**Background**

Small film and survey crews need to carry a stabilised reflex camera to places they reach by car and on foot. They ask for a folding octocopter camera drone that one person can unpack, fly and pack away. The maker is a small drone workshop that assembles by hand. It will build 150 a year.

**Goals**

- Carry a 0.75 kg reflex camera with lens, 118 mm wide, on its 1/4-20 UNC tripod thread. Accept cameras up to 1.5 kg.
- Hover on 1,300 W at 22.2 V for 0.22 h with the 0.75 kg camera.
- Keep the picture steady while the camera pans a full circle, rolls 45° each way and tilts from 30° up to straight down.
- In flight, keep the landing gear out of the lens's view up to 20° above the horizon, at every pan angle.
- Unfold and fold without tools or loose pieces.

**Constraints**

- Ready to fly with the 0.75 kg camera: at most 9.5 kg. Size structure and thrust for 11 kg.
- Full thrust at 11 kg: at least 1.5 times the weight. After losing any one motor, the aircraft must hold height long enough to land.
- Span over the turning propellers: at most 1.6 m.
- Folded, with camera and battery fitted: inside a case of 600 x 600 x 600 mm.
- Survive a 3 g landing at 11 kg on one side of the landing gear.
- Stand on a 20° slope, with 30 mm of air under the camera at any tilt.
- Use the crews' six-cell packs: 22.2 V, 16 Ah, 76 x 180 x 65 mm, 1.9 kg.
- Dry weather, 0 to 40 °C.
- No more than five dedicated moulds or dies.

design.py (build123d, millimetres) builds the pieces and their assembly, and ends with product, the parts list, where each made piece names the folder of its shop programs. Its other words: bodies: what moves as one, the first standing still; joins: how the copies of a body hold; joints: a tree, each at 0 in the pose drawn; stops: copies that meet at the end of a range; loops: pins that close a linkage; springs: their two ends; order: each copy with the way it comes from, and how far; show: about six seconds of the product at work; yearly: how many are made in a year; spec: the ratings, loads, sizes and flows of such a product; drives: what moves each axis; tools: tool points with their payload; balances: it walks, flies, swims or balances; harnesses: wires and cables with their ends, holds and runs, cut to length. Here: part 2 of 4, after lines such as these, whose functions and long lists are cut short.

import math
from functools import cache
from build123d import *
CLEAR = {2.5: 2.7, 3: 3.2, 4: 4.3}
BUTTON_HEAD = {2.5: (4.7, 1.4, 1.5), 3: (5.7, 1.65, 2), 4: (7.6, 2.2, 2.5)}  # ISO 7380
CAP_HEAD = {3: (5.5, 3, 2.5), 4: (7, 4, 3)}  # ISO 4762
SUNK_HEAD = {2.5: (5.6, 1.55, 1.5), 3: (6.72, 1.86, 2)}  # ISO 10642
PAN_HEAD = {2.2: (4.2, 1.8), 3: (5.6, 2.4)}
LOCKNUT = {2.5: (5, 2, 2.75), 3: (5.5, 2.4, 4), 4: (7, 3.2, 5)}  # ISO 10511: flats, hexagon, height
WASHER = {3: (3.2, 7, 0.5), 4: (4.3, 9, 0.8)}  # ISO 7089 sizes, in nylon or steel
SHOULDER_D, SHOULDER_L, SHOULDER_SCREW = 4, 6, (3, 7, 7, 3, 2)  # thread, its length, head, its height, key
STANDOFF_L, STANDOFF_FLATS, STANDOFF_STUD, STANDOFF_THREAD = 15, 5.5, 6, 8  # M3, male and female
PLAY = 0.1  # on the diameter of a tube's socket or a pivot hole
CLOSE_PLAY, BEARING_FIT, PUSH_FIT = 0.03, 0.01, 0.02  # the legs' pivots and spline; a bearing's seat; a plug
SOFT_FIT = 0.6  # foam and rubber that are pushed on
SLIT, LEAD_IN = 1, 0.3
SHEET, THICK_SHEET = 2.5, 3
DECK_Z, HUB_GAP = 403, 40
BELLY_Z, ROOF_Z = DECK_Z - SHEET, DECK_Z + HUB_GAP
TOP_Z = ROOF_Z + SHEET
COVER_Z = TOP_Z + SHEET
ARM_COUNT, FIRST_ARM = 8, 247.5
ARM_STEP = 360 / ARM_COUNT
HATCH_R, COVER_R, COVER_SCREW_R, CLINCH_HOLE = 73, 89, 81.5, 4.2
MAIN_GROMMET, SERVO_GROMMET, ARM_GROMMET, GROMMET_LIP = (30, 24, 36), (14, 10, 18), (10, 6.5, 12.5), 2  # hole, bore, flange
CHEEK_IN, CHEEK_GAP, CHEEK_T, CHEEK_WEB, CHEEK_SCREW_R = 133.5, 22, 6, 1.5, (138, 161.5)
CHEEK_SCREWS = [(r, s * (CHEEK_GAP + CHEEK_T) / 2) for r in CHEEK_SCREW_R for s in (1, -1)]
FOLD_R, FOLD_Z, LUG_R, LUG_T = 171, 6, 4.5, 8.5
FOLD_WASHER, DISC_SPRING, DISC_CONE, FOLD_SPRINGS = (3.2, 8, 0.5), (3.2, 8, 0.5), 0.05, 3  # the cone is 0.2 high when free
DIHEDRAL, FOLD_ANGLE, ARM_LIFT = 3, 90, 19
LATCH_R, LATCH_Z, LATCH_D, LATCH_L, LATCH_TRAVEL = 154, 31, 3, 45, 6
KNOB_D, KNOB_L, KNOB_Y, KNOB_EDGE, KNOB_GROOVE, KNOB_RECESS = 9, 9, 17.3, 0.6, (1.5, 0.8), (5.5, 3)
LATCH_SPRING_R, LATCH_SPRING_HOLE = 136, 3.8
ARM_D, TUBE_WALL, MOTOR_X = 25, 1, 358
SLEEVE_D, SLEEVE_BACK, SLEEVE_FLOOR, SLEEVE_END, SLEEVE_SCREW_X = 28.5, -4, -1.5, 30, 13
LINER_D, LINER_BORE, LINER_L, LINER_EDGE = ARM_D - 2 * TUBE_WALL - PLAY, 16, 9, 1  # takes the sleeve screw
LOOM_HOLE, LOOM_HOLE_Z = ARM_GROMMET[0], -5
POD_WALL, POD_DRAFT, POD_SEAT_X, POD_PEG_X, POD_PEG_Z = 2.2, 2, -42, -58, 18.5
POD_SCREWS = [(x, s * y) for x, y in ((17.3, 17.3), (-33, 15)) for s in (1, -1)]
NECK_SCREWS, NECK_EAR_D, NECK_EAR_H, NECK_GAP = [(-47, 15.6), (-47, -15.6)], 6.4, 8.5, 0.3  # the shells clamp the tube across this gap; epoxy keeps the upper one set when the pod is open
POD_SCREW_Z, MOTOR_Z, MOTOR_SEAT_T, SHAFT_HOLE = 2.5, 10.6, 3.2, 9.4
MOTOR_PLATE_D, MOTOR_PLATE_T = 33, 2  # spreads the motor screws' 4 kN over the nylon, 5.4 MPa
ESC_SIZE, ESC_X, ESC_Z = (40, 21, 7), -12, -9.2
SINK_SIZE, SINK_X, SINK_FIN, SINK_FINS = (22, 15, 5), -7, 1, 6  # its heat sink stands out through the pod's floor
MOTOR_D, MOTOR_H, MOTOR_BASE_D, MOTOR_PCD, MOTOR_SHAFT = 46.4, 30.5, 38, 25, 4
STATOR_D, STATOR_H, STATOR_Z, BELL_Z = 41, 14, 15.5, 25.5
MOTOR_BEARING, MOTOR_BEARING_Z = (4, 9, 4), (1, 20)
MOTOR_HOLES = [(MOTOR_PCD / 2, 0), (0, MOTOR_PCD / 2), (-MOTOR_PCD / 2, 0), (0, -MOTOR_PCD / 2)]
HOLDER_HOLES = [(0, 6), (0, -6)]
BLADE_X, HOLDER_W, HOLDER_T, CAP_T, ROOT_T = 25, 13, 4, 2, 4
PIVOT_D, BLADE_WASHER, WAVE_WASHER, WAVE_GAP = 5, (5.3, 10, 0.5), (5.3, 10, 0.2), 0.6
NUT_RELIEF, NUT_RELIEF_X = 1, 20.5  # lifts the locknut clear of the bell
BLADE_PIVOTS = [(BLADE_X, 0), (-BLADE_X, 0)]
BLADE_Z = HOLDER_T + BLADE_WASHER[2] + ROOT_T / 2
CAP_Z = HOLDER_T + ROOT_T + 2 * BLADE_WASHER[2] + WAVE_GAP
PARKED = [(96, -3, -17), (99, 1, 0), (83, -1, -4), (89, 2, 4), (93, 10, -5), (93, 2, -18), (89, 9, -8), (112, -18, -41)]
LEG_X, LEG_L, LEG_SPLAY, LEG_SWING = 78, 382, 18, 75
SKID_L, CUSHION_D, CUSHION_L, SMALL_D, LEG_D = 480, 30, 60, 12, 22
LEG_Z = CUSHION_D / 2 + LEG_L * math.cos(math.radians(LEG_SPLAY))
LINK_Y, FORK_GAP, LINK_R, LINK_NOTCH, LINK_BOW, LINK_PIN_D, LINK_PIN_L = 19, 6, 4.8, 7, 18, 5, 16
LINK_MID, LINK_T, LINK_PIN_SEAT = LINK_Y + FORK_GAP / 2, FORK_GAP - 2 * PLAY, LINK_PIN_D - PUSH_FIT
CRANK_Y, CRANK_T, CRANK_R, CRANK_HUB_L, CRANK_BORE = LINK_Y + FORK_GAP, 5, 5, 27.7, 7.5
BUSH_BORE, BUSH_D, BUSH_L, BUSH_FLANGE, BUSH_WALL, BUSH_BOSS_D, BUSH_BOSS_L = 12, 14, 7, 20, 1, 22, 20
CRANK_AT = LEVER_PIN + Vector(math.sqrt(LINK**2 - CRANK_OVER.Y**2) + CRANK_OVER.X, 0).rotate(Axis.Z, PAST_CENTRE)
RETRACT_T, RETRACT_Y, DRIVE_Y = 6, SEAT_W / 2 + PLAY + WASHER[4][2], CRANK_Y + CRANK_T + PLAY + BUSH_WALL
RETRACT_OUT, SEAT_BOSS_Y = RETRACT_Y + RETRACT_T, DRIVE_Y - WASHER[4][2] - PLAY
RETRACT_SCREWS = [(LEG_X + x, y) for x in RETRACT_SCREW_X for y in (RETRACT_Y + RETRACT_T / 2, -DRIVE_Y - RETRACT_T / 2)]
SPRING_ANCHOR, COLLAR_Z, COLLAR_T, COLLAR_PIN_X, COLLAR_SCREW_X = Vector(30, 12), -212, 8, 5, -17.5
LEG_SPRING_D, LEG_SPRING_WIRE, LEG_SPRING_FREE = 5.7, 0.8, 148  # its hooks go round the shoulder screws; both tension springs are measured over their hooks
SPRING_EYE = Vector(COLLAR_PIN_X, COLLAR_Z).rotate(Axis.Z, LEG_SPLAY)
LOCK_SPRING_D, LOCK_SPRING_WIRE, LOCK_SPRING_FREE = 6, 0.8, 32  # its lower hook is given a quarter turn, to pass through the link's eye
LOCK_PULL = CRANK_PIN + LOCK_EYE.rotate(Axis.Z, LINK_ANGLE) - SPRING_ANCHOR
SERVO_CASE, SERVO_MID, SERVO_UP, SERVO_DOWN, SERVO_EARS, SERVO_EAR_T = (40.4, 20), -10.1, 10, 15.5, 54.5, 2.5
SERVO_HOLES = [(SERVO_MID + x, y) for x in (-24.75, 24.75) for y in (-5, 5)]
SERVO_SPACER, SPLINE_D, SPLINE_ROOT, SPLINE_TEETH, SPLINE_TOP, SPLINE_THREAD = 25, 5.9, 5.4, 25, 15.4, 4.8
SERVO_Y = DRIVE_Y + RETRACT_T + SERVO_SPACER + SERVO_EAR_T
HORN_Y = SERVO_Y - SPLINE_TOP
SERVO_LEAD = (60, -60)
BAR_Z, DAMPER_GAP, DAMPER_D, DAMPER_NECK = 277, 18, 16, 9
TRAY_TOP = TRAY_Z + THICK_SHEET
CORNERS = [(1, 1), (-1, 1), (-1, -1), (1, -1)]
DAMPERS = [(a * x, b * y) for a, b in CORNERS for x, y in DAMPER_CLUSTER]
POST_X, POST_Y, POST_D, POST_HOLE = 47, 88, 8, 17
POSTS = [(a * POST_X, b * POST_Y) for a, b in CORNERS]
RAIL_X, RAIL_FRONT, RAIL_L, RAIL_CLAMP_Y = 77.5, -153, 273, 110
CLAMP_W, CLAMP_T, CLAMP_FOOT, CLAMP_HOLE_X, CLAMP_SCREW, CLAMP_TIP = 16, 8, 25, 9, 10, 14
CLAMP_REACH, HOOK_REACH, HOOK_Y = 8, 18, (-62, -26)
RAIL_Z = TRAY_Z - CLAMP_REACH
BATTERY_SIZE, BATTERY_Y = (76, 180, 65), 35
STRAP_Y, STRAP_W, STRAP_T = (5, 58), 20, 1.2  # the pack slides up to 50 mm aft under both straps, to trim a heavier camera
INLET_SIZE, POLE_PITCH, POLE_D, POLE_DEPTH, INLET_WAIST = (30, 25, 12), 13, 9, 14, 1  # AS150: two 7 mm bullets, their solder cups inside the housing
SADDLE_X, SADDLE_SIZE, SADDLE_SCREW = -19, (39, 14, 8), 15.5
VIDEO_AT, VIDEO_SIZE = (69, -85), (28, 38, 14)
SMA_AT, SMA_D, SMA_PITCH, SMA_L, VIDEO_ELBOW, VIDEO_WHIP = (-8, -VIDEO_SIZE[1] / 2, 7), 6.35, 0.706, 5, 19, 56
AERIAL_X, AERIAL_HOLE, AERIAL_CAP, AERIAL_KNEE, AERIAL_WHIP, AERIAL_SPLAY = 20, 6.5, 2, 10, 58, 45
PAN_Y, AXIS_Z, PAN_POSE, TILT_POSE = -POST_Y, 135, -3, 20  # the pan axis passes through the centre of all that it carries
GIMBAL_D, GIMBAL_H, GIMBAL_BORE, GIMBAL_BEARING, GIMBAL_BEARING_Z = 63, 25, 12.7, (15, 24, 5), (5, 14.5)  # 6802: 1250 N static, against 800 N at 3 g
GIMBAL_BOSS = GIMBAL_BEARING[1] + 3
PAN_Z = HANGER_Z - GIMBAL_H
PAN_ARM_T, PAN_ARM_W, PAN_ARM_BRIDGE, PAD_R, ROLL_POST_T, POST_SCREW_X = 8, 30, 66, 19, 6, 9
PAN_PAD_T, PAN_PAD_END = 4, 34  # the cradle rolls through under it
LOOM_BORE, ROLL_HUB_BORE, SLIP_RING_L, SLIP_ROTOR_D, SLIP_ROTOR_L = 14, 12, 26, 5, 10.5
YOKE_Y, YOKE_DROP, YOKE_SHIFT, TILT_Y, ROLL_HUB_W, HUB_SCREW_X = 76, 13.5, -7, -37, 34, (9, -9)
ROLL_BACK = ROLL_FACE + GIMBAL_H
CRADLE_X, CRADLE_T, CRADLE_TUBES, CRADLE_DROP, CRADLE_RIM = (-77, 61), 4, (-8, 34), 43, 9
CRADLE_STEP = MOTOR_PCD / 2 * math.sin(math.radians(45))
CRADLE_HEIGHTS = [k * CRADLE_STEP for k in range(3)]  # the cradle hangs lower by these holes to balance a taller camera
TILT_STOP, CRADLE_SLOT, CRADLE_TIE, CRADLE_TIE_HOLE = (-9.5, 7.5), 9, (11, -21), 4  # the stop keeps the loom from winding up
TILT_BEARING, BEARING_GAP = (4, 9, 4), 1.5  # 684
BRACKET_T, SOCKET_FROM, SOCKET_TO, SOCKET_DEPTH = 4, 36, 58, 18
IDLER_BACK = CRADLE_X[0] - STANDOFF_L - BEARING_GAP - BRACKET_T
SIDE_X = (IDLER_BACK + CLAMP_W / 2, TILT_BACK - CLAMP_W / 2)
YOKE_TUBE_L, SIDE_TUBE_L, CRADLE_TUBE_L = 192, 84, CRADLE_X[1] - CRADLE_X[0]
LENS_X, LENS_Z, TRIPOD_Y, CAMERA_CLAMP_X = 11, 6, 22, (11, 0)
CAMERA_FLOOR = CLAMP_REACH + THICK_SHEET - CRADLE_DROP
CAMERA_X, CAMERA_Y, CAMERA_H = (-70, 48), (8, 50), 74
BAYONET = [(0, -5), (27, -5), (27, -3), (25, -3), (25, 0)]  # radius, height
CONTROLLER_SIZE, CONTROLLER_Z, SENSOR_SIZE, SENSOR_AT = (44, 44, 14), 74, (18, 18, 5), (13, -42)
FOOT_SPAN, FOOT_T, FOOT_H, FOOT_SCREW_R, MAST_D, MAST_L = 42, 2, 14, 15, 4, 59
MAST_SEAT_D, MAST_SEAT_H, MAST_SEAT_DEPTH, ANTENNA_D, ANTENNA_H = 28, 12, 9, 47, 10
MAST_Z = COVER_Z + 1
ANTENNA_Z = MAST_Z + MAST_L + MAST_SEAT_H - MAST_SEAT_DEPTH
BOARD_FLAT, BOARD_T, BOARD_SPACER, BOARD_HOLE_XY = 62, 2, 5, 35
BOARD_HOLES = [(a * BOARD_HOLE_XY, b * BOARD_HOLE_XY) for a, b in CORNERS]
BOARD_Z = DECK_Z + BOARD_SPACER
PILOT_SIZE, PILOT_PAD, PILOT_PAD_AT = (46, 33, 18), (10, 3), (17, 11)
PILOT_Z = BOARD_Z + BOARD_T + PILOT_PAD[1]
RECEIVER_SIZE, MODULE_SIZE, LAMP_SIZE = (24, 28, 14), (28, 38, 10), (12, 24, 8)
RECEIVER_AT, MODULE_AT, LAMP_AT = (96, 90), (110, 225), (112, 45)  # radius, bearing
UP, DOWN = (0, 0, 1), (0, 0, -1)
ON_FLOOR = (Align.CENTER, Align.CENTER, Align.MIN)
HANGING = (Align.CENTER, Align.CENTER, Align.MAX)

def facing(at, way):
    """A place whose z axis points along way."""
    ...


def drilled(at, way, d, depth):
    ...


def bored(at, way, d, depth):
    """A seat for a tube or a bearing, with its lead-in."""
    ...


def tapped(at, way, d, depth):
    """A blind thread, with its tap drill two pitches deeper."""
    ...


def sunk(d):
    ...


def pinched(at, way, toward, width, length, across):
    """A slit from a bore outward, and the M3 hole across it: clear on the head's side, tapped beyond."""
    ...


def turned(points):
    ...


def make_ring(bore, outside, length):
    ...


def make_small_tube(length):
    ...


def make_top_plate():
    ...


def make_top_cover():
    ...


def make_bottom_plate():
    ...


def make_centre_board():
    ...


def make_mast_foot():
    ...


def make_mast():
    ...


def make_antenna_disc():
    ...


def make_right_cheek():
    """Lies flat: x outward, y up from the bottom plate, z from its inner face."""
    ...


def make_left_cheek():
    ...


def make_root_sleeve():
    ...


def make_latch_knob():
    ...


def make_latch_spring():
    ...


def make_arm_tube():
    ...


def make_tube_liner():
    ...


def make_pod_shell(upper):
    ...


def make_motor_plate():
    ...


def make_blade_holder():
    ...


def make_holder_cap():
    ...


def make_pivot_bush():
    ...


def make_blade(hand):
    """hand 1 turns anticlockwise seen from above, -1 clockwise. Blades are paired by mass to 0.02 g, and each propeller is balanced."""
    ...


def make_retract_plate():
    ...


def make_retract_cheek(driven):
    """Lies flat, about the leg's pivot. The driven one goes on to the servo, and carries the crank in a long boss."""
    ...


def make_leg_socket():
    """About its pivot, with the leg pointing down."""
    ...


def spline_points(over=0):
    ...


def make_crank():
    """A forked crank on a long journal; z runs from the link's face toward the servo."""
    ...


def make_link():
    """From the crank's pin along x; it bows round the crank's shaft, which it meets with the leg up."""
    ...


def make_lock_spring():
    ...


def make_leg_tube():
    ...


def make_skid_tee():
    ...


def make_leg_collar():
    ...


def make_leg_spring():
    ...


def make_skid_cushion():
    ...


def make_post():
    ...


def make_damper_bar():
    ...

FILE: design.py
def make_battery_tray():
    with BuildPart() as tray:
        with BuildSketch() as outline:
            quarter = [(48, 58), (62, 72), (120.5, 72), (120.5, 88), (109, 107), (92, 115)]
            half = [(x, -y) for x, y in reversed(quarter)] + quarter
            Polygon(*half, *[(-x, -y) for x, y in half], align=None)
            fillet(outline.vertices(), 5)
            with Locations(*DAMPERS):
                Circle(DAMPER_NECK / 2, mode=Mode.SUBTRACT)
            with Locations(*POSTS):
                Circle(POST_HOLE / 2, mode=Mode.SUBTRACT)
            with GridLocations(2 * RAIL_X, 2 * RAIL_CLAMP_Y, 2, 2), GridLocations(2 * CLAMP_HOLE_X, 0, 2, 1):
                Circle(CLEAR[3] / 2, mode=Mode.SUBTRACT)
            with Locations(*[(0, y) for y in STRAP_Y]), GridLocations(BATTERY_SIZE[0] + 3.5, 0, 2, 1):
                SlotOverall(STRAP_W + 5, 3.5, rotation=90, mode=Mode.SUBTRACT)
            with Locations((0, PAN_Y), (0, -2), (0, 30), (0, POST_Y)):
                RectangleRounded(48, 24, 6, mode=Mode.SUBTRACT)
        extrude(amount=THICK_SHEET)
    return tray.part


def make_socket_saddle():
    """Lies flat, its feet on y = 0; it holds the battery socket by the waist, and its screws stay outside the housing."""
    width, height, thick = SADDLE_SIZE
    with BuildPart() as saddle:
        with BuildSketch() as side:
            Rectangle(width, height, align=(Align.CENTER, Align.MIN))
            fillet(side.vertices().group_by(Axis.Y)[-1], 4)
            RectangleRounded(INLET_SIZE[1] - 2 * INLET_WAIST + PLAY, 2 * (INLET_SIZE[2] - INLET_WAIST), 4, mode=Mode.SUBTRACT)
        extrude(amount=thick / 2, both=True)
        for x in (SADDLE_SCREW, -SADDLE_SCREW):
            tapped((x, 0, 0), (0, 1, 0), 3, 7)
    return saddle.part


def make_tube_clamp(reach):
    """The tube runs along z; the foot lies at y = -reach."""
    with BuildPart() as clamp:
        with BuildSketch() as side:
            half = [(CLAMP_FOOT / 2, -reach), (CLAMP_FOOT / 2, 9.5 - reach), (CLAMP_W / 2, 13 - reach), (CLAMP_W / 2, CLAMP_TIP)]
            Polygon(*half, *[(-x, y) for x, y in reversed(half)], align=None)
            fillet([v for v in side.vertices() if -reach + 1 < v.Y < CLAMP_TIP - 1], 3.2)
        extrude(amount=CLAMP_T / 2, both=True)
        bored((0, 0, CLAMP_T / 2), DOWN, SMALL_D + PLAY, CLAMP_T)
        pinched((CLAMP_W / 2, CLAMP_SCREW, 0), (-1, 0, 0), (0, 1, 0), CLAMP_W, 10, CLAMP_T)
        for x in (CLAMP_HOLE_X, -CLAMP_HOLE_X):
            tapped((x, -reach, 0), (0, 1, 0), 3, 6)
    return clamp.part


# ---------------------------------------------------------------- gimbal
def hook_screws():
    return [(s * RAIL_X + x, y) for s in (1, -1) for y in HOOK_Y for x in (CLAMP_HOLE_X, -CLAMP_HOLE_X)]


def make_gimbal_plate():
    with BuildPart() as plate:
        with BuildSketch() as outline:
            half = [(24, PAN_Y - 33), (42, HOOK_Y[0] - 8), (RAIL_X + 15, HOOK_Y[0] - 8), (RAIL_X + 15, HOOK_Y[1] + 7)]
            Polygon(*half, *[(-x, y) for x, y in reversed(half)], align=None)
            fillet(outline.vertices(), 5)
            with Locations((0, PAN_Y)):
                Circle(GIMBAL_BORE / 2, mode=Mode.SUBTRACT)
                with Locations(*MOTOR_HOLES):
                    Circle(CLEAR[3] / 2, mode=Mode.SUBTRACT)
            with Locations(*hook_screws()):
                Circle(CLEAR[3] / 2, mode=Mode.SUBTRACT)
        extrude(amount=THICK_SHEET)
    return plate.part


def padded_bar(length, width):
    """A motor pad at the origin and a bar from it along y."""
    with BuildSketch() as outline:
        Circle(PAD_R)
        Rectangle(width, length, align=(Align.CENTER, Align.MIN))
        fillet([v for v in outline.vertices() if 1 < v.Y < PAD_R], 6)
    return outline.sketch


def make_pan_arm():
    outline = padded_bar(ROLL_BACK, PAN_ARM_W)
    with BuildPart() as arm:
        with BuildSketch():
            add(outline)
            Circle((SLIP_ROTOR_D + PLAY) / 2, mode=Mode.SUBTRACT)  # takes the slip ring's rotor
            with Locations((0, PAN_ARM_BRIDGE)), GridLocations(0, 31, 1, 2):
                SlotOverall(25, 16, rotation=90, mode=Mode.SUBTRACT)
        extrude(amount=PAN_ARM_T)
        Box(2 * PAN_PAD_END, 2 * PAN_PAD_END, PAN_ARM_T - PAN_PAD_T, align=ON_FLOOR, mode=Mode.SUBTRACT)
        with Locations(*[facing((x, y, PAN_ARM_T - PAN_PAD_T), DOWN) for x, y in MOTOR_HOLES]):
            sunk(3)
        for x in (POST_SCREW_X, -POST_SCREW_X):
            tapped((x, ROLL_BACK, PAN_ARM_T / 2), (0, -1, 0), 4, 11.5)
    return arm.part


def make_roll_post():
    height = PAN_Z - AXIS_Z
    outline = padded_bar(height, PAN_ARM_W)
    with BuildPart() as post:
        with BuildSketch():
            add(outline)
            Circle(LOOM_BORE / 2, mode=Mode.SUBTRACT)
            with Locations((0, 42), (0, 80)):
                SlotOverall(30, 14, rotation=90, mode=Mode.SUBTRACT)
            with Locations((0, height - PAN_ARM_T / 2)), GridLocations(2 * POST_SCREW_X, 0, 2, 1):
                Circle(CLEAR[4] / 2, mode=Mode.SUBTRACT)
        extrude(amount=ROLL_POST_T)
        with Locations(*[(x, y, ROLL_POST_T) for x, y in MOTOR_HOLES]):
            sunk(3)
    return post.part


def make_roll_hub():
    """z runs forward from the roll motor's face, y is up."""
    with BuildPart() as hub:
        with BuildSketch() as front:
            with Locations((0, -YOKE_DROP - CLAMP_TIP)):
                Rectangle(ROLL_HUB_W, YOKE_DROP + CLAMP_TIP + ROLL_HUB_W / 2, align=(Align.CENTER, Align.MIN))
            fillet(front.vertices().group_by(Axis.Y)[-1], 14)
            Circle(ROLL_HUB_BORE / 2, mode=Mode.SUBTRACT)
            with Locations(*MOTOR_HOLES[:3]):
                Circle(CLEAR[3] / 2, mode=Mode.SUBTRACT)
        extrude(amount=CLAMP_W)
        bored((ROLL_HUB_W / 2, -YOKE_DROP, CLAMP_W / 2), (-1, 0, 0), SMALL_D + PLAY, ROLL_HUB_W)
        for x in HUB_SCREW_X:
            pinched((x, -YOKE_DROP - CLAMP_SCREW, CLAMP_W), DOWN, (0, 1, 0), CLAMP_W, 10, ROLL_HUB_W)
    return hub.part


def make_yoke_corner():
    """The side tube runs along y through the origin, the cross tube along x below it."""
    with BuildPart() as corner:
        with Locations((0, 0, -YOKE_DROP / 2)):
            Box(CLAMP_W, CLAMP_W, YOKE_DROP + 2 * CLAMP_TIP)
        bored((0, CLAMP_W / 2, 0), (0, -1, 0), SMALL_D + PLAY, CLAMP_W)
        bored((CLAMP_W / 2, 0, -YOKE_DROP), (-1, 0, 0), SMALL_D + PLAY, CLAMP_W)
        pinched((CLAMP_W / 2, 0, CLAMP_SCREW), (-1, 0, 0), UP, CLAMP_W, 10, CLAMP_W)
        pinched((0, CLAMP_W / 2, -YOKE_DROP - CLAMP_SCREW), (0, -1, 0), UP, CLAMP_W, 10, CLAMP_W)
    return corner.part


def tube_socket():
    with Locations((0, (SOCKET_FROM + SOCKET_TO) / 2)):
        Box(CLAMP_W, SOCKET_TO - SOCKET_FROM, CLAMP_W, align=ON_FLOOR)
    bored((0, SOCKET_TO, CLAMP_W / 2), (0, -1, 0), SMALL_D + PLAY, SOCKET_DEPTH)
    drilled((0, SOCKET_TO, CLAMP_W / 2), (0, -1, 0), SMALL_D - 0.2, SOCKET_DEPTH + 0.7)


def make_tilt_bracket():
    outline = padded_bar(SOCKET_TO, CLAMP_W)
    with BuildPart() as bracket:
        extrude(outline, BRACKET_T)
        tube_socket()
        Hole(LOOM_BORE / 2)
        with Locations(*[facing((x, y, 0), DOWN) for x, y in MOTOR_HOLES]):
            sunk(3)
    return bracket.part


def make_idler_bracket():
    with BuildPart() as bracket:
        with BuildSketch():
            Circle(CLAMP_W / 2)
            Rectangle(CLAMP_W, SOCKET_TO, align=(Align.CENTER, Align.MIN))
            with Locations((0, 21)):
                SlotOverall(22, 8, rotation=90, mode=Mode.SUBTRACT)
        extrude(amount=BRACKET_T)
        bored((0, 0, BRACKET_T), DOWN, TILT_BEARING[1] - BEARING_FIT, BRACKET_T)
        tube_socket()
    return bracket.part


def make_cradle_side(driven):
    """Lies flat: x toward the tail, y up, about the tilt axis."""
    top, foot, tail = 18 + CRADLE_HEIGHTS[-1], -CRADLE_DROP - CRADLE_RIM, CRADLE_TUBES[1] + CRADLE_RIM
    with BuildPart() as side:
        with BuildSketch() as outline:
            toe = [(-18, foot)] if driven else [(-18, -28), (-32, -38), (-32, foot)]
            Polygon((-18, top), *toe, (tail, foot), (tail, -34), (18, -8), (18, top), align=None)
            fillet(outline.vertices(), CRADLE_RIM)
            with Locations(*[(x, -CRADLE_DROP) for x in CRADLE_TUBES]):
                Circle((SMALL_D + PLAY) / 2, mode=Mode.SUBTRACT)
            with Locations((-6, -25)):
                Circle(6, mode=Mode.SUBTRACT)
            if driven:
                with Locations((0, CRADLE_STEP - 2)):
                    SlotCenterToCenter(CRADLE_HEIGHTS[-1] + 4, CRADLE_SLOT, rotation=90, mode=Mode.SUBTRACT)
                with Locations(CRADLE_TIE), GridLocations(2 * CRADLE_TIE_HOLE, 0, 2, 1):
                    Circle(CRADLE_TIE_HOLE / 2, mode=Mode.SUBTRACT)
            else:
                with Locations((14, -34)):
                    RectangleRounded(20, 22, 7, mode=Mode.SUBTRACT)
                with Locations(*[(0, y) for y in CRADLE_HEIGHTS]), Locations((0, 0), TILT_STOP):
                    Circle(3 / 2, mode=Mode.SUBTRACT)
        extrude(amount=CRADLE_T)
        if driven:
            with Locations(facing((0, CRADLE_STEP, 0), DOWN)), GridLocations(2 * CRADLE_STEP, CRADLE_STEP, 2, len(CRADLE_HEIGHTS) + 2):
                sunk(3)
    return side.part


def camera_plate_screws():
    return [(x, y + s * CLAMP_HOLE_X) for x, y in zip(CAMERA_CLAMP_X, CRADLE_TUBES) for s in (1, -1)]


def make_camera_plate():
    with BuildPart() as plate:
        with BuildSketch():
            with Locations((LENS_X - 2, 7)):
                RectangleRounded(46, 86, 4)
            with Locations((LENS_X, TRIPOD_Y - 5)):
                SlotCenterToCenter(10, 6.6, rotation=90, mode=Mode.SUBTRACT)  # for the 1/4-20 UNC tripod screw
        extrude(amount=THICK_SHEET)
        with Locations(*[(x, y, THICK_SHEET) for x, y in camera_plate_screws()]):
            sunk(3)
    return plate.part


# ---------------------------------------------------------------- bought units
def make_motor_base():
    with BuildPart() as base:
        with BuildSketch():
            Circle(MOTOR_BASE_D / 2)
            with PolarLocations(13, 4, 45):
                Circle(4, mode=Mode.SUBTRACT)
            with Locations(*MOTOR_HOLES):
                Circle(3 / 2, mode=Mode.SUBTRACT)
        extrude(amount=5)
        Cylinder(6.5, MOTOR_BEARING_Z[1] + MOTOR_BEARING[2], align=ON_FLOOR)
        Hole(3.7)
        drilled((0, 0, 0), UP, MOTOR_BEARING[1], MOTOR_BEARING_Z[0] + MOTOR_BEARING[2])
        drilled((0, 0, MOTOR_BEARING_Z[1]), UP, MOTOR_BEARING[1], MOTOR_BEARING[2])
    return base.part


def make_stator(d, stack, bore, middle):
    with BuildPart() as stator:
        with Locations((0, 0, middle)):
            Cylinder(d / 2, stack)
            Cylinder(d / 2 - 1.5, stack + 5)  # the coils' ends
            with PolarLocations(d / 2, 12):
                Box(d / 2.2, 1.6, stack + 5, mode=Mode.SUBTRACT)
        Hole(bore / 2)
    return stator.part


def make_magnet_ring():
    inner, outer = STATOR_D / 2 + 0.4, MOTOR_D / 2
    low, high = STATOR_Z - STATOR_H / 2, STATOR_Z + STATOR_H / 2
    return turned([(outer - 1, 6.5), (outer, 6.5), (outer, BELL_Z), (outer - 1, BELL_Z), (outer - 1, high), (inner, high), (inner, low), (outer - 1, low)])


def make_motor_bell():
    shaft, rim = MOTOR_SHAFT / 2 - 0.02, MOTOR_D / 2
    blank = turned([(0, 0.2), (3, 0.2), (3, 0.9), (shaft, 0.9), (shaft, 24.1), (3, 24.1), (3, BELL_Z), (rim, BELL_Z), (rim, BELL_Z + 1), (rim - 2, BELL_Z + 2), (9.5, BELL_Z + 3), (9.5, MOTOR_H), (2, MOTOR_H), (2, MOTOR_H + 4), (0, MOTOR_H + 4)])
    with BuildPart() as bell:
        add(blank)
        with BuildSketch(Plane.XY.offset(BELL_Z)) as vents:
            with PolarLocations(16, 8, 22.5):
                Trapezoid(11, 9.5, 72, rotation=90)
            fillet(vents.vertices(), 1.8)
        extrude(amount=5, mode=Mode.SUBTRACT)
        for x, y in HOLDER_HOLES:
            drilled((x, y, MOTOR_H), DOWN, 3, MOTOR_H - BELL_Z)
    return bell.part


def make_gimbal_motor_base():
    seat, top = GIMBAL_BEARING[1] / 2, GIMBAL_BEARING_Z[1] + GIMBAL_BEARING[2]
    blank = turned([(8.5, 0), (GIMBAL_D / 2 - 1, 0), (GIMBAL_D / 2, 1), (GIMBAL_D / 2, 5), (GIMBAL_BOSS / 2, 5), (GIMBAL_BOSS / 2, top), (seat, top), (seat, GIMBAL_BEARING_Z[0]), (8.5, GIMBAL_BEARING_Z[0])])
    with BuildPart() as base:
        add(blank)
        for x, y in MOTOR_HOLES:
            drilled((x, y, 0), UP, 3, 4.6)
    return base.part


def make_gimbal_motor_rotor():
    bore, shaft, rim = GIMBAL_BORE / 2, GIMBAL_BEARING[0] / 2 - 0.02, GIMBAL_D / 2
    blank = turned([(bore, 1), (shaft, 1), (shaft, 20), (26.5, 20), (26.5, 5.6), (rim, 5.6), (rim, GIMBAL_H - 4), (rim - 3, GIMBAL_H - 2), (17, GIMBAL_H - 1), (17, GIMBAL_H), (bore, GIMBAL_H)])
    with BuildPart() as rotor:
        add(blank)
        for x, y in MOTOR_HOLES:
            drilled((x, y, GIMBAL_H), DOWN, 3, 5)
        with Locations((0, 0, GIMBAL_H)), PolarLocations(22, 8, 22.5):
            Hole(3.5, 6)
    return rotor.part


def make_slip_ring_case():
    return turned([(0, -SLIP_RING_L), (6.25, -SLIP_RING_L), (6.25, 0), (9, 0), (9, 2), (0, 2)])


def make_slip_ring_rotor():
    with BuildPart() as rotor:
        with Locations((0, 0, -SLIP_RING_L - PLAY / 2)):
            Cylinder(SLIP_ROTOR_D / 2, SLIP_ROTOR_L, align=HANGING)
    return rotor.part


def make_servo_case():
    with BuildPart() as case:
        with BuildSketch(Plane.XY.offset(-SERVO_DOWN)):
            with Locations((SERVO_MID, 0)):
                RectangleRounded(*SERVO_CASE, 1)
        extrude(amount=SERVO_DOWN + SERVO_UP)
        with BuildSketch():
            with Locations((SERVO_MID, 0)):
                RectangleRounded(SERVO_EARS, SERVO_CASE[1], 1.6)
            with Locations(*SERVO_HOLES):
                Circle(CLEAR[3] / 2, mode=Mode.SUBTRACT)  # eyelets
        extrude(amount=SERVO_EAR_T)
        Cylinder(6.5, SERVO_UP + 1.6, align=ON_FLOOR)
        drilled((0, 0, SERVO_UP - 2), UP, SPLINE_D + PLAY, 4)
    return case.part


def make_servo_output():
    with BuildPart() as output:
        with Locations((0, 0, SERVO_UP - 1.95)):
            Cylinder(SPLINE_D / 2, 3.6, align=ON_FLOOR)
        with BuildSketch(Plane.XY.offset(SERVO_UP + 1.65)):
            Polygon(*spline_points(), align=None)
        extrude(amount=SPLINE_TOP - SERVO_UP - 1.65)
        drilled((0, 0, SPLINE_TOP), DOWN, 3, SPLINE_THREAD)
    return output.part


def make_case(size, corner=2):
    """The closed case of a bought electronic unit."""
    with BuildPart() as case:
        with BuildSketch():
            RectangleRounded(size[0], size[1], corner)
        extrude(amount=size[2])
        chamfer(case.edges().group_by(Axis.Z)[-1], 0.6)
    return case.part


def make_speed_controller():
    case = make_case(ESC_SIZE)
    with BuildPart() as unit:
        add(case)
        with Locations((SINK_X - ESC_X, 0)), GridLocations(0, (SINK_SIZE[1] - SINK_FIN) / (SINK_FINS - 1), 1, SINK_FINS):
            Box(SINK_SIZE[0], SINK_FIN, SINK_SIZE[2], align=HANGING)
    return unit.part


def make_video_transmitter():
    case = make_case(VIDEO_SIZE)
    with BuildPart() as unit:
        add(case)
        with Locations((0, 0, VIDEO_SIZE[2])), GridLocations(4.5, 0, 5, 1):
            Box(2.2, VIDEO_SIZE[1] - 8, 6, mode=Mode.SUBTRACT)  # cooling fins
        with Locations(facing(SMA_AT, (0, -1, 0))):
            Cylinder(SMA_D / 2, SMA_L, align=ON_FLOOR)  # SMA socket, 1/4-36 UNS
    return unit.part


def make_video_aerial():
    """An angled SMA plug along -y, and the dipole hanging from it."""
    with BuildPart() as aerial:
        with BuildSketch(Plane.XZ):
            RegularPolygon(4, 6, major_radius=False)
        extrude(amount=8)
        with BuildSketch(Plane.XZ):
            Circle(2.5)
        extrude(amount=VIDEO_ELBOW)
        with Locations((0, -VIDEO_ELBOW, 4)):
            Cone(2.5, 3.5, VIDEO_WHIP + 4, align=HANGING)
        drilled((0, 0, 0), (0, -1, 0), SMA_D, SMA_L + 1)
    return aerial.part


def make_radio_aerial():
    """Snapped into a panel that lies on z = 0; the dipole leans toward +x."""
    neck, top = AERIAL_HOLE / 2, THICK_SHEET + AERIAL_CAP
    foot = turned([(0, -AERIAL_KNEE - 4), (4.5, -AERIAL_KNEE - 4), (4.5, 0), (neck, 0), (neck, THICK_SHEET), (neck + 0.4, THICK_SHEET), (neck - 0.5, top), (0, top)])
    with BuildPart() as aerial:
        add(foot)
        with Locations(Pos(0, 0, -AERIAL_KNEE) * Rot(0, -AERIAL_SPLAY, 0)):
            Cone(2.2, 3, AERIAL_WHIP, align=HANGING)
    return aerial.part


def make_antenna():
    with BuildPart() as antenna:
        Cylinder(ANTENNA_D / 2, ANTENNA_H, align=ON_FLOOR)
        fillet(antenna.edges().group_by(Axis.Z)[-1], 4)
        with Locations((0, 1 - ANTENNA_D / 2)):
            Box(6, 6, 4, rotation=(0, 0, 45), align=ON_FLOOR)  # the compass points to the nose
    return antenna.part


def make_battery():
    with BuildPart() as battery:
        Box(*BATTERY_SIZE, align=ON_FLOOR)
        fillet(battery.edges().filter_by(Axis.Y), 4)
    return battery.part


def make_strap():
    width, height = BATTERY_SIZE[0], BATTERY_SIZE[2] + THICK_SHEET
    with BuildPart() as strap:
        with BuildSketch(Plane.XZ) as loop:
            Rectangle(width, height, align=(Align.CENTER, Align.MIN))
            fillet(loop.vertices().group_by(Axis.Y)[-1], 4)
            inside = loop.face()
            offset(amount=STRAP_T)
            add(inside, mode=Mode.SUBTRACT)
        extrude(amount=STRAP_W / 2, both=True)
    return strap.part


def make_battery_socket():
    """AS150, its mouth at the origin."""
    length, width, height = INLET_SIZE
    with BuildPart() as socket:
        with BuildSketch(Plane.YZ):
            SlotOverall(width, height)
        extrude(amount=-length)
        with BuildSketch(Plane.YZ.offset(SADDLE_X)):
            Rectangle(2 * width, 2 * height)
            SlotOverall(width - 2 * INLET_WAIST, height - 2 * INLET_WAIST, mode=Mode.SUBTRACT)
        extrude(amount=(SADDLE_SIZE[2] + PLAY) / 2, both=True, mode=Mode.SUBTRACT)
        for y in (POLE_PITCH / 2, -POLE_PITCH / 2):
            bored((0, y, 0), (-1, 0, 0), POLE_D, POLE_DEPTH)
    return socket.part


def make_battery_plug():
    with BuildPart() as plug:
        with BuildSketch(Plane.YZ):
            SlotOverall(*INLET_SIZE[1:])
        extrude(amount=INLET_SIZE[0])
        with BuildSketch(Plane.YZ):
            with GridLocations(POLE_PITCH, 0, 2, 1):
                Circle((POLE_D + PUSH_FIT) / 2)
        extrude(amount=0.5 - POLE_DEPTH)
    return plug.part


def make_camera_body():
    """About the tilt axis, looking toward -y."""
    (left, right), (front, back) = CAMERA_X, CAMERA_Y
    top, bayonet = CAMERA_FLOOR + CAMERA_H, turned([*BAYONET, (0, 0)])
    with BuildPart() as body:
        with BuildSketch(Plane.XY.offset(CAMERA_FLOOR)) as plan:
            Polygon((left, back), (left, front - 22), (left + 32, front - 22), (left + 34, front), (right, front), (right, back), align=None)
            fillet(plan.vertices(), 9)
        extrude(amount=CAMERA_H, dir=UP)
        fillet(body.edges().group_by(Axis.Z)[-1], 7)
        with BuildSketch(Plane.XY.offset(top - 10)):  # finder and flash
            with Locations((LENS_X, 22)):
                RectangleRounded(54, 54, 12)
        with BuildSketch(Plane.XY.offset(top + 18)):
            with Locations((LENS_X, 25)):
                RectangleRounded(28, 40, 8)
        loft()
        with Locations((LENS_X, 34, top + 18)):
            Box(20, 18, 5)  # flash shoe
        with Locations((LENS_X, back, top + 4)):
            Box(28, 10, 16)  # eyepiece
        with Locations((left + 38, 30, top)):
            Cylinder(10, 14)  # mode dial
        with Locations((left + 16, front - 6, top)):
            Cylinder(5.5, 5)  # shutter button
        with Locations((LENS_X - 8, back, CAMERA_FLOOR + 30)):
            Box(64, 1.2, 46, mode=Mode.SUBTRACT)  # screen
        with Locations(facing((LENS_X, front + 2, LENS_Z), (0, -1, 0))):
            Cylinder(33, 16, align=ON_FLOOR)  # lens mount
            with Locations((0, 0, 16)):
                add(bayonet, mode=Mode.SUBTRACT)
        drilled((LENS_X, TRIPOD_Y, CAMERA_FLOOR), UP, 6.35, 7)  # 1/4-20 UNC
    return body.part


def make_camera_lens():
    return turned([*BAYONET, (31, 0), (31, 8), (33, 10), (33, 16), (34, 16), (34, 40), (33, 40), (33, 46), (31, 48), (26.5, 48), (26.5, 60), (28, 60), (28, 70), (25, 70), (22, 66.5), (22, 65), (24, 65), (24, 63), (0, 63)])


def make_lens_glass():
    with BuildPart() as glass:
        with BuildSketch(Plane.XZ):
            with BuildLine():
                Polyline((0, 69), (0, 63), (24, 63), (24, 65), (22, 65), (22, 66.5))
                RadiusArc((22, 66.5), (0, 69), -100)
            make_face()
        revolve(axis=Axis.Z)
    return glass.part


def make_damper():
    neck, rim, high = DAMPER_NECK / 2, DAMPER_D / 2, DAMPER_GAP / 2
    lip = high + THICK_SHEET
    with BuildPart() as damper:
        with BuildSketch(Plane.XZ):
            with BuildLine():
                for s in (1, -1):
                    Polyline(*[(r, s * z) for r, z in ((6, high), (neck, high), (neck, lip), (rim - 0.5, lip), (rim - 0.5, lip + 1.2), (rim - 1.5, lip + 2), (2.5, lip + 2), (2.5, high - 2))])
                ThreePointArc((6, high), (rim, 0), (6, -high))
                ThreePointArc((2.5, high - 2), (rim - 2.2, 0), (2.5, 2 - high))
            make_face()
        revolve(axis=Axis.Z)
    return damper.part


def make_skid_plug():
    shank = (SMALL_D + SOFT_FIT) / 2 - TUBE_WALL
    return turned([(0, -9), (shank - 0.8, -9), (shank, -8), (shank, 0), (SMALL_D / 2, 0), (SMALL_D / 2, 3), (4, 5), (0, 5)])


def make_grommet(hole, bore, flange):
    """Its panel lies on z = 0."""
    with BuildPart() as grommet:
        with Locations((0, 0, -GROMMET_LIP), (0, 0, SHEET)):
            Cylinder(flange / 2, GROMMET_LIP, align=ON_FLOOR)
        Cylinder(hole / 2, SHEET, align=ON_FLOOR)
        Hole(bore / 2)
        rims = grommet.edges().filter_by(GeomType.CIRCLE).group_by(Axis.Z)
        fillet(rims[0] + rims[-1], 0.8)
    return grommet.part


def make_crank_bush():
    bore, seat, flange = BUSH_BORE / 2, BUSH_D / 2, BUSH_FLANGE / 2
    return turned([(bore, BUSH_WALL - BUSH_L), (seat - 0.2, BUSH_WALL - BUSH_L), (seat, BUSH_WALL - BUSH_L + 0.6), (seat, 0), (flange, 0), (flange, BUSH_WALL), (bore, BUSH_WALL)])


# ---------------------------------------------------------------- standard parts
def hex_socket(key, top, depth):
    with BuildSketch(Plane.XY.offset(top)) as socket:
        RegularPolygon(key / 2, 6, major_radius=False)
    extrude(socket.sketch, -depth, mode=Mode.SUBTRACT)


@cache
def make_button_screw(d, length):
    head, height, key = BUTTON_HEAD[d]
    with BuildPart() as screw:
        with BuildSketch(Plane.XZ):
            with BuildLine():
                Polyline((0.62 * key, height), (0, height), (0, -length), (d / 2, -length), (d / 2, 0), (head / 2, 0), (head / 2, 0.15 * height))
                RadiusArc((head / 2, 0.15 * height), (0.62 * key, height), -0.6 * head)
            make_face()
        revolve(axis=Axis.Z)
        hex_socket(key, height, 0.65 * height)
    return screw.part


@cache
def make_cap_screw(d, length):
    head, height, key = CAP_HEAD[d]
    with BuildPart() as screw:
        Cylinder(head / 2, height, align=ON_FLOOR)
        Cylinder(d / 2, length, align=HANGING)
        hex_socket(key, height, 0.55 * height)
    return screw.part


@cache
def make_sunk_screw(d, length):
    head, height, key = SUNK_HEAD[d]
    with BuildPart() as screw:
        Cone(d / 2, head / 2, height, align=HANGING)
        Cylinder(d / 2, length, align=HANGING)
        hex_socket(key, 0, 0.7 * height)
    return screw.part


def make_tapping_screw(d, length, point):
    head, height = PAN_HEAD[d]
    blank = turned([(0, -length), ((d - point) / 2, -length), (d / 2, point - length), (d / 2, 0), (head / 2, 0), (head / 2, 0.6 * height), (head / 3, height), (0, height)])
    with BuildPart() as screw:
        add(blank)
        with Locations((0, 0, height)), PolarLocations(0, 2, angular_range=180):
            Box(d, d / 4, height, mode=Mode.SUBTRACT)
    return screw.part


@cache
def make_shoulder_screw(length):
    d, thread, head, height, key = SHOULDER_SCREW
    with BuildPart() as screw:
        Cylinder(d / 2, thread, align=HANGING)
        Cylinder((SHOULDER_D - CLOSE_PLAY) / 2, length, align=ON_FLOOR)
        with Locations((0, 0, length)):
            Cylinder(head / 2, height, align=ON_FLOOR)
        hex_socket(key, length + height, height / 2)
    return screw.part


def make_tripod_screw():
    with BuildPart() as screw:
        Cylinder(5.5, 3.4, align=ON_FLOOR)
        Cylinder(6.35 / 2, 8, align=HANGING)
        hex_socket(4, 3.4, 2.2)
    return screw.part


def make_nut(d, flats, hexagon, height):
    with BuildPart() as nut:
        with BuildSketch():
            RegularPolygon(flats / 2, 6, major_radius=False)
        extrude(amount=hexagon)
        Cylinder(0.46 * flats, height, align=ON_FLOOR)
        Hole(d / 2)
    return nut.part


def make_clinch_nut():
    return turned([(1.25, -0.9), (CLINCH_HOLE / 2, -0.9), (CLINCH_HOLE / 2, 0), (3.15, 0), (3.15, 1.5), (1.25, 1.5)])


def make_dowel(d, length):
    with BuildPart() as pin:
        Cylinder(d / 2, length, align=ON_FLOOR)
        chamfer(pin.edges().filter_by(GeomType.CIRCLE), LEAD_IN)
    return pin.part


def make_standoff():
    with BuildPart() as standoff:
        with BuildSketch():
            RegularPolygon(STANDOFF_FLATS / 2, 6, major_radius=False)
        extrude(amount=STANDOFF_L)
        Cylinder(3 / 2, STANDOFF_STUD, align=HANGING)
        drilled((0, 0, STANDOFF_L), DOWN, 3, STANDOFF_THREAD)
    return standoff.part


def make_disc_spring():
    bore, outside, thick = DISC_SPRING
    return turned([(outside / 2, 0), (outside / 2, thick), (bore / 2, thick + DISC_CONE), (bore / 2, DISC_CONE)])


def make_wave_washer():
    """As it sits, pressed down to its gap."""
    bore, outside, thick = WAVE_WASHER
    with BuildPart() as washer:
        with BuildSketch(Plane.XZ):
            with BuildLine():
                for z in (0, thick):
                    ThreePointArc((-outside / 2, WAVE_GAP - thick + z), (0, z), (outside / 2, WAVE_GAP - thick + z))
                for x in (outside / 2, -outside / 2):
                    Line((x, WAVE_GAP - thick), (x, WAVE_GAP))
            make_face()
        extrude(amount=outside, both=True)
        with BuildSketch():
            Circle((outside - PLAY) / 2)
            Circle(bore / 2, mode=Mode.SUBTRACT)
        extrude(amount=1, both=True, mode=Mode.INTERSECT)
    return washer.part


def make_inner_ring(bore, outside, width):
    return make_ring(bore, bore + 0.32 * (outside - bore), width)


def make_outer_ring(bore, outside, width):
    return make_ring(bore + 0.32 * (outside - bore) + PLAY, outside, width)


# ---------------------------------------------------------------- places
ARMS = range(ARM_COUNT)
RED, BLACK = ARMS[:2], ARMS[2:]  # the red pair marks the nose
MAGENTA, DARK = ARMS[::2], ARMS[1::2]  # magenta holders turn anticlockwise
STATION = [Rot(0, 0, FIRST_ARM + k * ARM_STEP) * Pos(0, 0, DECK_Z) for k in ARMS]
ARM = [s * Pos(FOLD_R, 0, FOLD_Z) * Rot(0, -DIHEDRAL, 0) * Pos(0, 0, ARM_LIFT) for s in STATION]
GROMMET = [a * Pos(SLEEVE_BACK, 0, LOOM_HOLE_Z) * Rot(0, 90, 0) for a in ARM]
FOLD_NUT = [s * facing((FOLD_R, CHEEK_GAP / 2 + LUG_T, FOLD_Z), (0, 1, 0)) for s in STATION]
POD = [a * Pos(MOTOR_X, 0, 0) for a in ARM]
MOTOR = [p * Pos(0, 0, MOTOR_Z) for p in POD]
ROTOR = [m * Rot(0, 0, parked[0]) for m, parked in zip(MOTOR, PARKED)]
HOLDER = [r * Pos(0, 0, MOTOR_H) for r in ROTOR]
BLADE = [[h * Rot(0, 0, 180 * i) * Pos(BLADE_X, 0, BLADE_Z) * Rot(0, 0, parked[1 + i]) for i in (0, 1)] for h, parked in zip(HOLDER, PARKED)]
UPRIGHT, OVER = Rot(90, 0, 0), Rot(180, 0, 0)

SIDE = [Rot(0, 0, 0), Rot(0, 0, 180)]
HIP = [s * Pos(LEG_X, 0, LEG_Z) for s in SIDE]
GEAR = [h * UPRIGHT for h in HIP]  # the cheeks' plane: x outward, y up, z toward the servo

LEG = [h * Rot(0, -LEG_SPLAY, 0) for h in HIP]
SKID = [leg * Pos(0, 0, -LEG_L) for leg in LEG]
SKID_END = [s * facing((0, e * SKID_L / 2, 0), (0, e, 0)) for s in SKID for e in (1, -1)]
CRANK_PLACE = [g * Pos(CRANK_AT) * Rot(0, 0, 180) for g in GEAR]
LOCK_SPRING = [g * Pos(0, 0, LINK_MID) * facing(SPRING_ANCHOR, LOCK_PULL) * Pos(0, 0, -(SHOULDER_D + LOCK_SPRING_WIRE) / 2) for g in GEAR]
SERVO = [g * Pos(CRANK_AT) * Pos(0, 0, SERVO_Y) * OVER for g in GEAR]
SPRING_WAY = (SPRING_EYE - SPRING_ANCHOR).normalized()
LEG_SPRING = [g * Pos(0, 0, -RETRACT_OUT - SHOULDER_L / 2) * facing(SPRING_ANCHOR, SPRING_WAY) * Pos(0, 0, -(SHOULDER_D + LEG_SPRING_WIRE) / 2) for g in GEAR]

RAIL_CLAMP = [Pos(a * RAIL_X, b * RAIL_CLAMP_Y, RAIL_Z) * Rot(0, 0, 90 - 90 * a) * Rot(-90, 0, 0) for a, b in CORNERS]
HOOK = [Pos(s * RAIL_X, y, RAIL_Z) * Rot(0, 0, 90 - 90 * s) * UPRIGHT for s in (1, -1) for y in HOOK_Y]
PAN = Pos(0, PAN_Y, 0) * Rot(0, 0, PAN_POSE)
ROLL = PAN * Pos(0, 0, AXIS_Z)
YOKE = ROLL * Pos(YOKE_SHIFT, 0, 0)
TILT = YOKE * Pos(0, TILT_Y, 0)
CRADLE = TILT * Rot(-TILT_POSE, 0, 0)
INWARD = Rot(0, -90, 0)  # z toward -x, y toward the tail
PAN_MOTOR, ROLL_MOTOR, TILT_MOTOR = GIMBAL_STATOR = [PAN * Pos(0, 0, PAN_Z), ROLL * Pos(0, ROLL_BACK, 0) * UPRIGHT, TILT * Pos(CRADLE_X[1] + GIMBAL_H, 0, 0) * INWARD]
GIMBAL_ROTOR = [Pos(0, PAN_Y, PAN_Z), ROLL_MOTOR, CRADLE * Pos(CRADLE_X[1] + GIMBAL_H, 0, 0) * INWARD * Rot(0, 0, 45)]
ROLL_POST = ROLL * Pos(0, ROLL_BACK, 0) * Rot(0, 0, 180) * UPRIGHT
CONTROLLER = ROLL_POST * Pos(0, CONTROLLER_Z, ROLL_POST_T)
ROLL_HUB = ROLL_MOTOR * Pos(0, 0, GIMBAL_H)
YOKE_CORNER = [YOKE * Pos(x, YOKE_Y, 0) for x in SIDE_X]
TILT_PIVOT = TILT * Pos(IDLER_BACK, 0, 0) * Rot(0, 90, 0)
TILT_AXLE, TILT_PEG = (CRADLE * Pos(CRADLE_X[0], y, z) * INWARD for y, z in ((0, 0), TILT_STOP))
SENSOR = CRADLE * Pos(CRADLE_X[1] - CRADLE_T, *SENSOR_AT) * INWARD
CAMERA_CLAMP = [CRADLE * Pos(x, y, -CRADLE_DROP) * Rot(0, 0, turn) * Rot(-90, 0, 0) for x, y, turn in zip(CAMERA_CLAMP_X, CRADLE_TUBES, (-90, 90))]
LENS = CRADLE * facing((LENS_X, CAMERA_Y[0] - 14, LENS_Z), (0, -1, 0))
PINCH = facing((CLAMP_W / 2, CLAMP_SCREW, 0), (1, 0, 0))
RECEIVER, MODULE, LAMP = (Rot(0, 0, bearing) * Pos(r, 0, DECK_Z) for r, bearing in (RECEIVER_AT, MODULE_AT, LAMP_AT))
PILOT, TRANSMITTER = Pos(0, 0, PILOT_Z), Pos(*VIDEO_AT, TRAY_TOP)
AERIAL = [Pos(0, POST_Y, BAR_Z) * s * Pos(AERIAL_X, 0, 0) for s in SIDE]
WORLD = Location()

if __name__ == "__main__":
    right_cheek, left_cheek, sleeve = make_right_cheek(), make_left_cheek(), make_root_sleeve()
    latch_pin, knob, latch_spring, arm_tube, liner = make_dowel(LATCH_D, LATCH_L), make_latch_knob(), make_latch_spring(), make_arm_tube(), make_tube_liner()
    fold_washer, disc_spring = make_ring(*FOLD_WASHER), make_disc_spring()
    pod_top, pod_bottom, motor_plate, speed_controller = make_pod_shell(True), make_pod_shell(False), make_motor_plate(), make_speed_controller()
    motor_base, stator, magnet_ring, bell = make_motor_base(), make_stator(STATOR_D, STATOR_H, 13, STATOR_Z), make_magnet_ring(), make_motor_bell()
    motor_bearing, gimbal_bearing = make_ring(*MOTOR_BEARING), make_ring(*GIMBAL_BEARING)
    holder, cap, left_blade, right_blade = make_blade_holder(), make_holder_cap(), make_blade(1), make_blade(-1)
    pivot_bush, blade_washer, wave_washer = make_pivot_bush(), make_ring(*BLADE_WASHER), make_wave_washer()
    washer3, washer4, locknut3, locknut4 = make_ring(*WASHER[3]), make_ring(*WASHER[4]), make_nut(3, *LOCKNUT[3]), make_nut(4, *LOCKNUT[4])
    pod_screw, peg_screw, clinch_nut, foot_nut = make_tapping_screw(2.2, 9.5, 1.8), make_tapping_screw(3, 8, 0.3), make_clinch_nut(), make_nut(2.5, *LOCKNUT[2.5])
    retract_plate, retract_cheek, drive_cheek = make_retract_plate(), make_retract_cheek(False), make_retract_cheek(True)
    leg_seat, crank, link = make_leg_socket(), make_crank(), make_link()
    servo_case, servo_output, servo_spacer = make_servo_case(), make_servo_output(), make_ring(CLEAR[3], 6, SERVO_SPACER)
    crank_bush, servo_grommet, arm_grommet = make_crank_bush(), make_grommet(*SERVO_GROMMET), make_grommet(*ARM_GROMMET)
    leg_tube, tee, skid, cushion, skid_plug = make_leg_tube(), make_skid_tee(), make_small_tube(SKID_L), make_skid_cushion(), make_skid_plug()
    collar, leg_spring, post, damper_bar, damper = make_leg_collar(), make_leg_spring(), make_post(), make_damper_bar(), make_damper()
    rail, clamp, hook, strap = make_small_tube(RAIL_L), make_tube_clamp(CLAMP_REACH), make_tube_clamp(HOOK_REACH), make_strap()
    gimbal_base, gimbal_stator, gimbal_rotor = make_gimbal_motor_base(), make_stator(52, 8, GIMBAL_BOSS, 12.5), make_gimbal_motor_rotor()
    yoke_corner, side_tube, cradle_tube = make_yoke_corner(), make_small_tube(SIDE_TUBE_L), make_small_tube(CRADLE_TUBE_L)
    board_spacer, pilot_pad = make_ring(CLEAR[3], 6, BOARD_SPACER), turned([(0, 0), (PILOT_PAD[0] / 2, 0), (PILOT_PAD[0] / 2, -PILOT_PAD[1]), (0, -PILOT_PAD[1])])
    link_pin, lock_spring, standoff, radio_aerial = make_dowel(LINK_PIN_D, LINK_PIN_L), make_lock_spring(), make_standoff(), make_radio_aerial()

    assembly = Compound(children=[
        Pos(0, 0, BELLY_Z) * make_bottom_plate(),  # Bottom plate-1
        Pos(0, 0, BELLY_Z) * make_grommet(*MAIN_GROMMET),  # Main grommet-1
        *[s * Pos(*SERVO_LEAD, BELLY_Z) * servo_grommet for s in SIDE],  # Servo grommet
        Pos(0, 0, ROOF_Z) * make_top_plate(),  # Top plate-1
        Pos(0, 0, TOP_Z) * make_top_cover(),  # Top cover-1
        *[s * Pos(COVER_SCREW_R, 0, HUB_GAP) * OVER * clinch_nut for s in STATION],  # Cover nut
        *[s * Pos(COVER_SCREW_R, 0, COVER_Z - DECK_Z) * make_sunk_screw(2.5, 8) for s in STATION],  # Cover screw
        *[s * Pos(x, y, HUB_GAP + SHEET) * make_sunk_screw(2.5, 6) for s in STATION for x, y in CHEEK_SCREWS],  # Top screw
        *[s * Pos(x, y, -SHEET) * OVER * make_sunk_screw(2.5, 6) for s in STATION for x, y in CHEEK_SCREWS],  # Bottom screw
        *[STATION[k] * Pos(0, -CHEEK_GAP / 2, 0) * UPRIGHT * right_cheek for k in RED],  # Red right cheek
        *[STATION[k] * Pos(0, -CHEEK_GAP / 2, 0) * UPRIGHT * right_cheek for k in BLACK],  # Black right cheek
        *[STATION[k] * Pos(0, CHEEK_GAP / 2, 0) * UPRIGHT * left_cheek for k in RED],  # Red left cheek
        *[STATION[k] * Pos(0, CHEEK_GAP / 2, 0) * UPRIGHT * left_cheek for k in BLACK],  # Black left cheek
        *[s * facing((LATCH_R, -LATCH_L / 2, LATCH_Z), (0, 1, 0)) * latch_pin for s in STATION],  # Latch pin
        *[s * facing((LATCH_R, e * KNOB_Y, LATCH_Z), (0, e, 0)) * knob for s in STATION for e in (1, -1)],  # Latch knob
        *[s * facing((LATCH_SPRING_R, y, LATCH_Z), (1, 0, 0)) * latch_spring for s in STATION for _, y in CHEEK_SCREWS[:2]],  # Latch spring
        *[s * facing((FOLD_R, -CHEEK_GAP / 2 - LUG_T, FOLD_Z), (0, -1, 0)) * make_cap_screw(3, 50) for s in STATION],  # Fold bolt
        *[p * Pos(0, 0, i * DISC_SPRING[2]) * disc_spring for p in FOLD_NUT for i in range(FOLD_SPRINGS)],  # Fold spring
        *[p * Pos(0, 0, FOLD_SPRINGS * DISC_SPRING[2] + DISC_CONE) * locknut3 for p in FOLD_NUT],  # Fold nut
        *[s * facing((FOLD_R, e * CHEEK_GAP / 2, FOLD_Z), (0, -e, 0)) * fold_washer for s in STATION for e in (1, -1)],  # Fold washer
        *[ARM[k] * sleeve for k in RED],  # Red sleeve
        *[ARM[k] * sleeve for k in BLACK],  # Black sleeve
        *[a * Pos(SLEEVE_SCREW_X, 0, SLEEVE_D / 2) * make_button_screw(3, 6) for a in ARM],  # Sleeve screw
        *[a * Pos(SLEEVE_FLOOR, 0, 0) * Rot(0, 90, 0) * arm_tube for a in ARM],  # Arm tube
        *[a * Pos(SLEEVE_SCREW_X + LINER_L / 2, 0, 0) * INWARD * liner for a in ARM],  # Tube liner
        *[p * arm_grommet for p in GROMMET],  # Arm grommet
        *[POD[k] * pod_top for k in RED],  # Red pod top
        *[POD[k] * pod_top for k in BLACK],  # Black pod top
        *[POD[k] * OVER * pod_bottom for k in RED],  # Red pod bottom
        *[POD[k] * OVER * pod_bottom for k in BLACK],  # Black pod bottom
        *[p * OVER * Pos(x, y, POD_SCREW_Z) * pod_screw for p in POD for x, y in POD_SCREWS + NECK_SCREWS],  # Pod screw
        *[p * OVER * Pos(POD_PEG_X, 0, POD_PEG_Z) * peg_screw for p in POD],  # Neck screw
        *[p * Pos(ESC_X, 0, ESC_Z) * speed_controller for p in POD],  # Speed controller
        *[m * motor_base for m in MOTOR],  # Motor base
        *[m * stator for m in MOTOR],  # Motor stator
        *[m * Pos(0, 0, z) * motor_bearing for m in MOTOR for z in MOTOR_BEARING_Z],  # Motor bearing
        *[r * magnet_ring for r in ROTOR],  # Motor magnet ring
        *[r * bell for r in ROTOR],  # Motor bell
        *[m * Pos(0, 0, -MOTOR_SEAT_T - MOTOR_PLATE_T) * motor_plate for m in MOTOR],  # Motor plate
        *[m * Pos(x, y, -MOTOR_SEAT_T - MOTOR_PLATE_T) * OVER * make_button_screw(3, 10) for m in MOTOR for x, y in MOTOR_HOLES],  # Motor screw
        *[HOLDER[k] * holder for k in MAGENTA],  # Magenta holder
        *[HOLDER[k] * holder for k in DARK],  # Black holder
        *[HOLDER[k] * Pos(0, 0, CAP_Z) * cap for k in MAGENTA],  # Magenta holder cap
        *[HOLDER[k] * Pos(0, 0, CAP_Z) * cap for k in DARK],  # Black holder cap
        *[b * left_blade for k in MAGENTA for b in BLADE[k]],  # CCW propeller blade
        *[b * right_blade for k in DARK for b in BLADE[k]],  # CW propeller blade
        *[b * facing((0, 0, e * ROOT_T / 2), (0, 0, e)) * blade_washer for pair in BLADE for e in (-1, 1) for b in pair],  # Friction washer
        *[h * Pos(x, y, CAP_Z) * OVER * pivot_bush for h in HOLDER for x, y in BLADE_PIVOTS],  # Pivot bush
        *[h * Pos(x, y, CAP_Z - WAVE_GAP) * wave_washer for h in HOLDER for x, y in BLADE_PIVOTS],  # Wave washer
        *[h * Pos(x, y, CAP_Z + CAP_T) * make_button_screw(3, 16) for h in HOLDER for x, y in BLADE_PIVOTS],  # Propeller pivot screw
        *[h * Pos(x, y, NUT_RELIEF) * OVER * locknut3 for h in HOLDER for x, y in BLADE_PIVOTS],  # Propeller nut
        *[h * Pos(x, y, CAP_Z + CAP_T) * make_button_screw(3, 16) for h in HOLDER for x, y in HOLDER_HOLES],  # Holder screw
        Pos(0, 0, COVER_Z) * make_mast_foot(),  # Mast foot-1
        *[p * Pos(0, 0, COVER_Z + FOOT_T) * make_button_screw(2.5, 8) for p in PolarLocations(FOOT_SCREW_R, 4)],  # Mast screw
        *[p * Pos(0, 0, TOP_Z) * OVER * foot_nut for p in PolarLocations(FOOT_SCREW_R, 4)],  # Mast nut
        Pos(0, 0, MAST_Z) * make_mast(),  # Mast-1
        Pos(0, 0, ANTENNA_Z - MAST_SEAT_H) * make_antenna_disc(),  # Antenna disc-1
        Pos(0, 0, ANTENNA_Z) * make_antenna(),  # GPS antenna-1
        Pos(0, 0, BOARD_Z) * make_centre_board(),  # Centre board-1
        *[Pos(x, y, DECK_Z) * board_spacer for x, y in BOARD_HOLES],  # Board spacer
        *[Pos(x, y, BOARD_Z + BOARD_T) * make_button_screw(3, 14) for x, y in BOARD_HOLES],  # Board screw
        *[Pos(x, y, BELLY_Z) * OVER * locknut3 for x, y in BOARD_HOLES],  # Board nut
        *[PILOT * Pos(a * PILOT_PAD_AT[0], b * PILOT_PAD_AT[1], 0) * pilot_pad for a, b in CORNERS],  # Gyro pad
        PILOT * make_case(PILOT_SIZE, 3),  # Flight controller-1
        RECEIVER * make_case(RECEIVER_SIZE),  # Receiver-1
        MODULE * make_case(MODULE_SIZE),  # Power module-1
        LAMP * make_case(LAMP_SIZE),  # Status lamp-1
        *[s * Pos(0, 0, BELLY_Z - SHEET) * retract_plate for s in SIDE],  # Retract plate
        *[s * Pos(x, y, DECK_Z) * make_button_screw(3, 12) for s in SIDE for x, y in RETRACT_SCREWS],  # Retract screw
        *[g * Pos(0, 0, -RETRACT_OUT) * retract_cheek for g in GEAR],  # Retract cheek
        *[g * Pos(0, 0, DRIVE_Y) * drive_cheek for g in GEAR],  # Drive cheek
        *[g * Pos(0, 0, DRIVE_Y + RETRACT_T) * make_cap_screw(4, 65) for g in GEAR],  # Leg pivot bolt
        *[g * Pos(0, 0, -RETRACT_OUT) * OVER * locknut4 for g in GEAR],  # Leg pivot nut
        *[g * Pos(0, 0, z) * washer4 for g in GEAR for z in (SEAT_BOSS_Y + PLAY, -RETRACT_Y)],  # Leg washer
        *[s * servo_case for s in SERVO],  # Servo case
        *[c * Pos(0, 0, SERVO_Y) * OVER * servo_output for c in CRANK_PLACE],  # Servo output
        *[s * Pos(x, y, SERVO_EAR_T) * servo_spacer for s in SERVO for x, y in SERVO_HOLES],  # Servo spacer
        *[s * Pos(x, y, 0) * OVER * make_button_screw(3, 32) for s in SERVO for x, y in SERVO_HOLES],  # Servo screw
        *[c * Pos(0, 0, DRIVE_Y) * end * crank_bush for c in CRANK_PLACE for end in (OVER, Pos(0, 0, BUSH_BOSS_L))],  # Crank bush
        *[c * Pos(0, 0, CRANK_Y) * crank for c in CRANK_PLACE],  # Servo crank
        *[c * Pos(0, 0, HORN_Y) * OVER * washer3 for c in CRANK_PLACE],  # Horn washer
        *[c * Pos(0, 0, HORN_Y - WASHER[3][2]) * OVER * make_button_screw(3, 4) for c in CRANK_PLACE],  # Horn screw
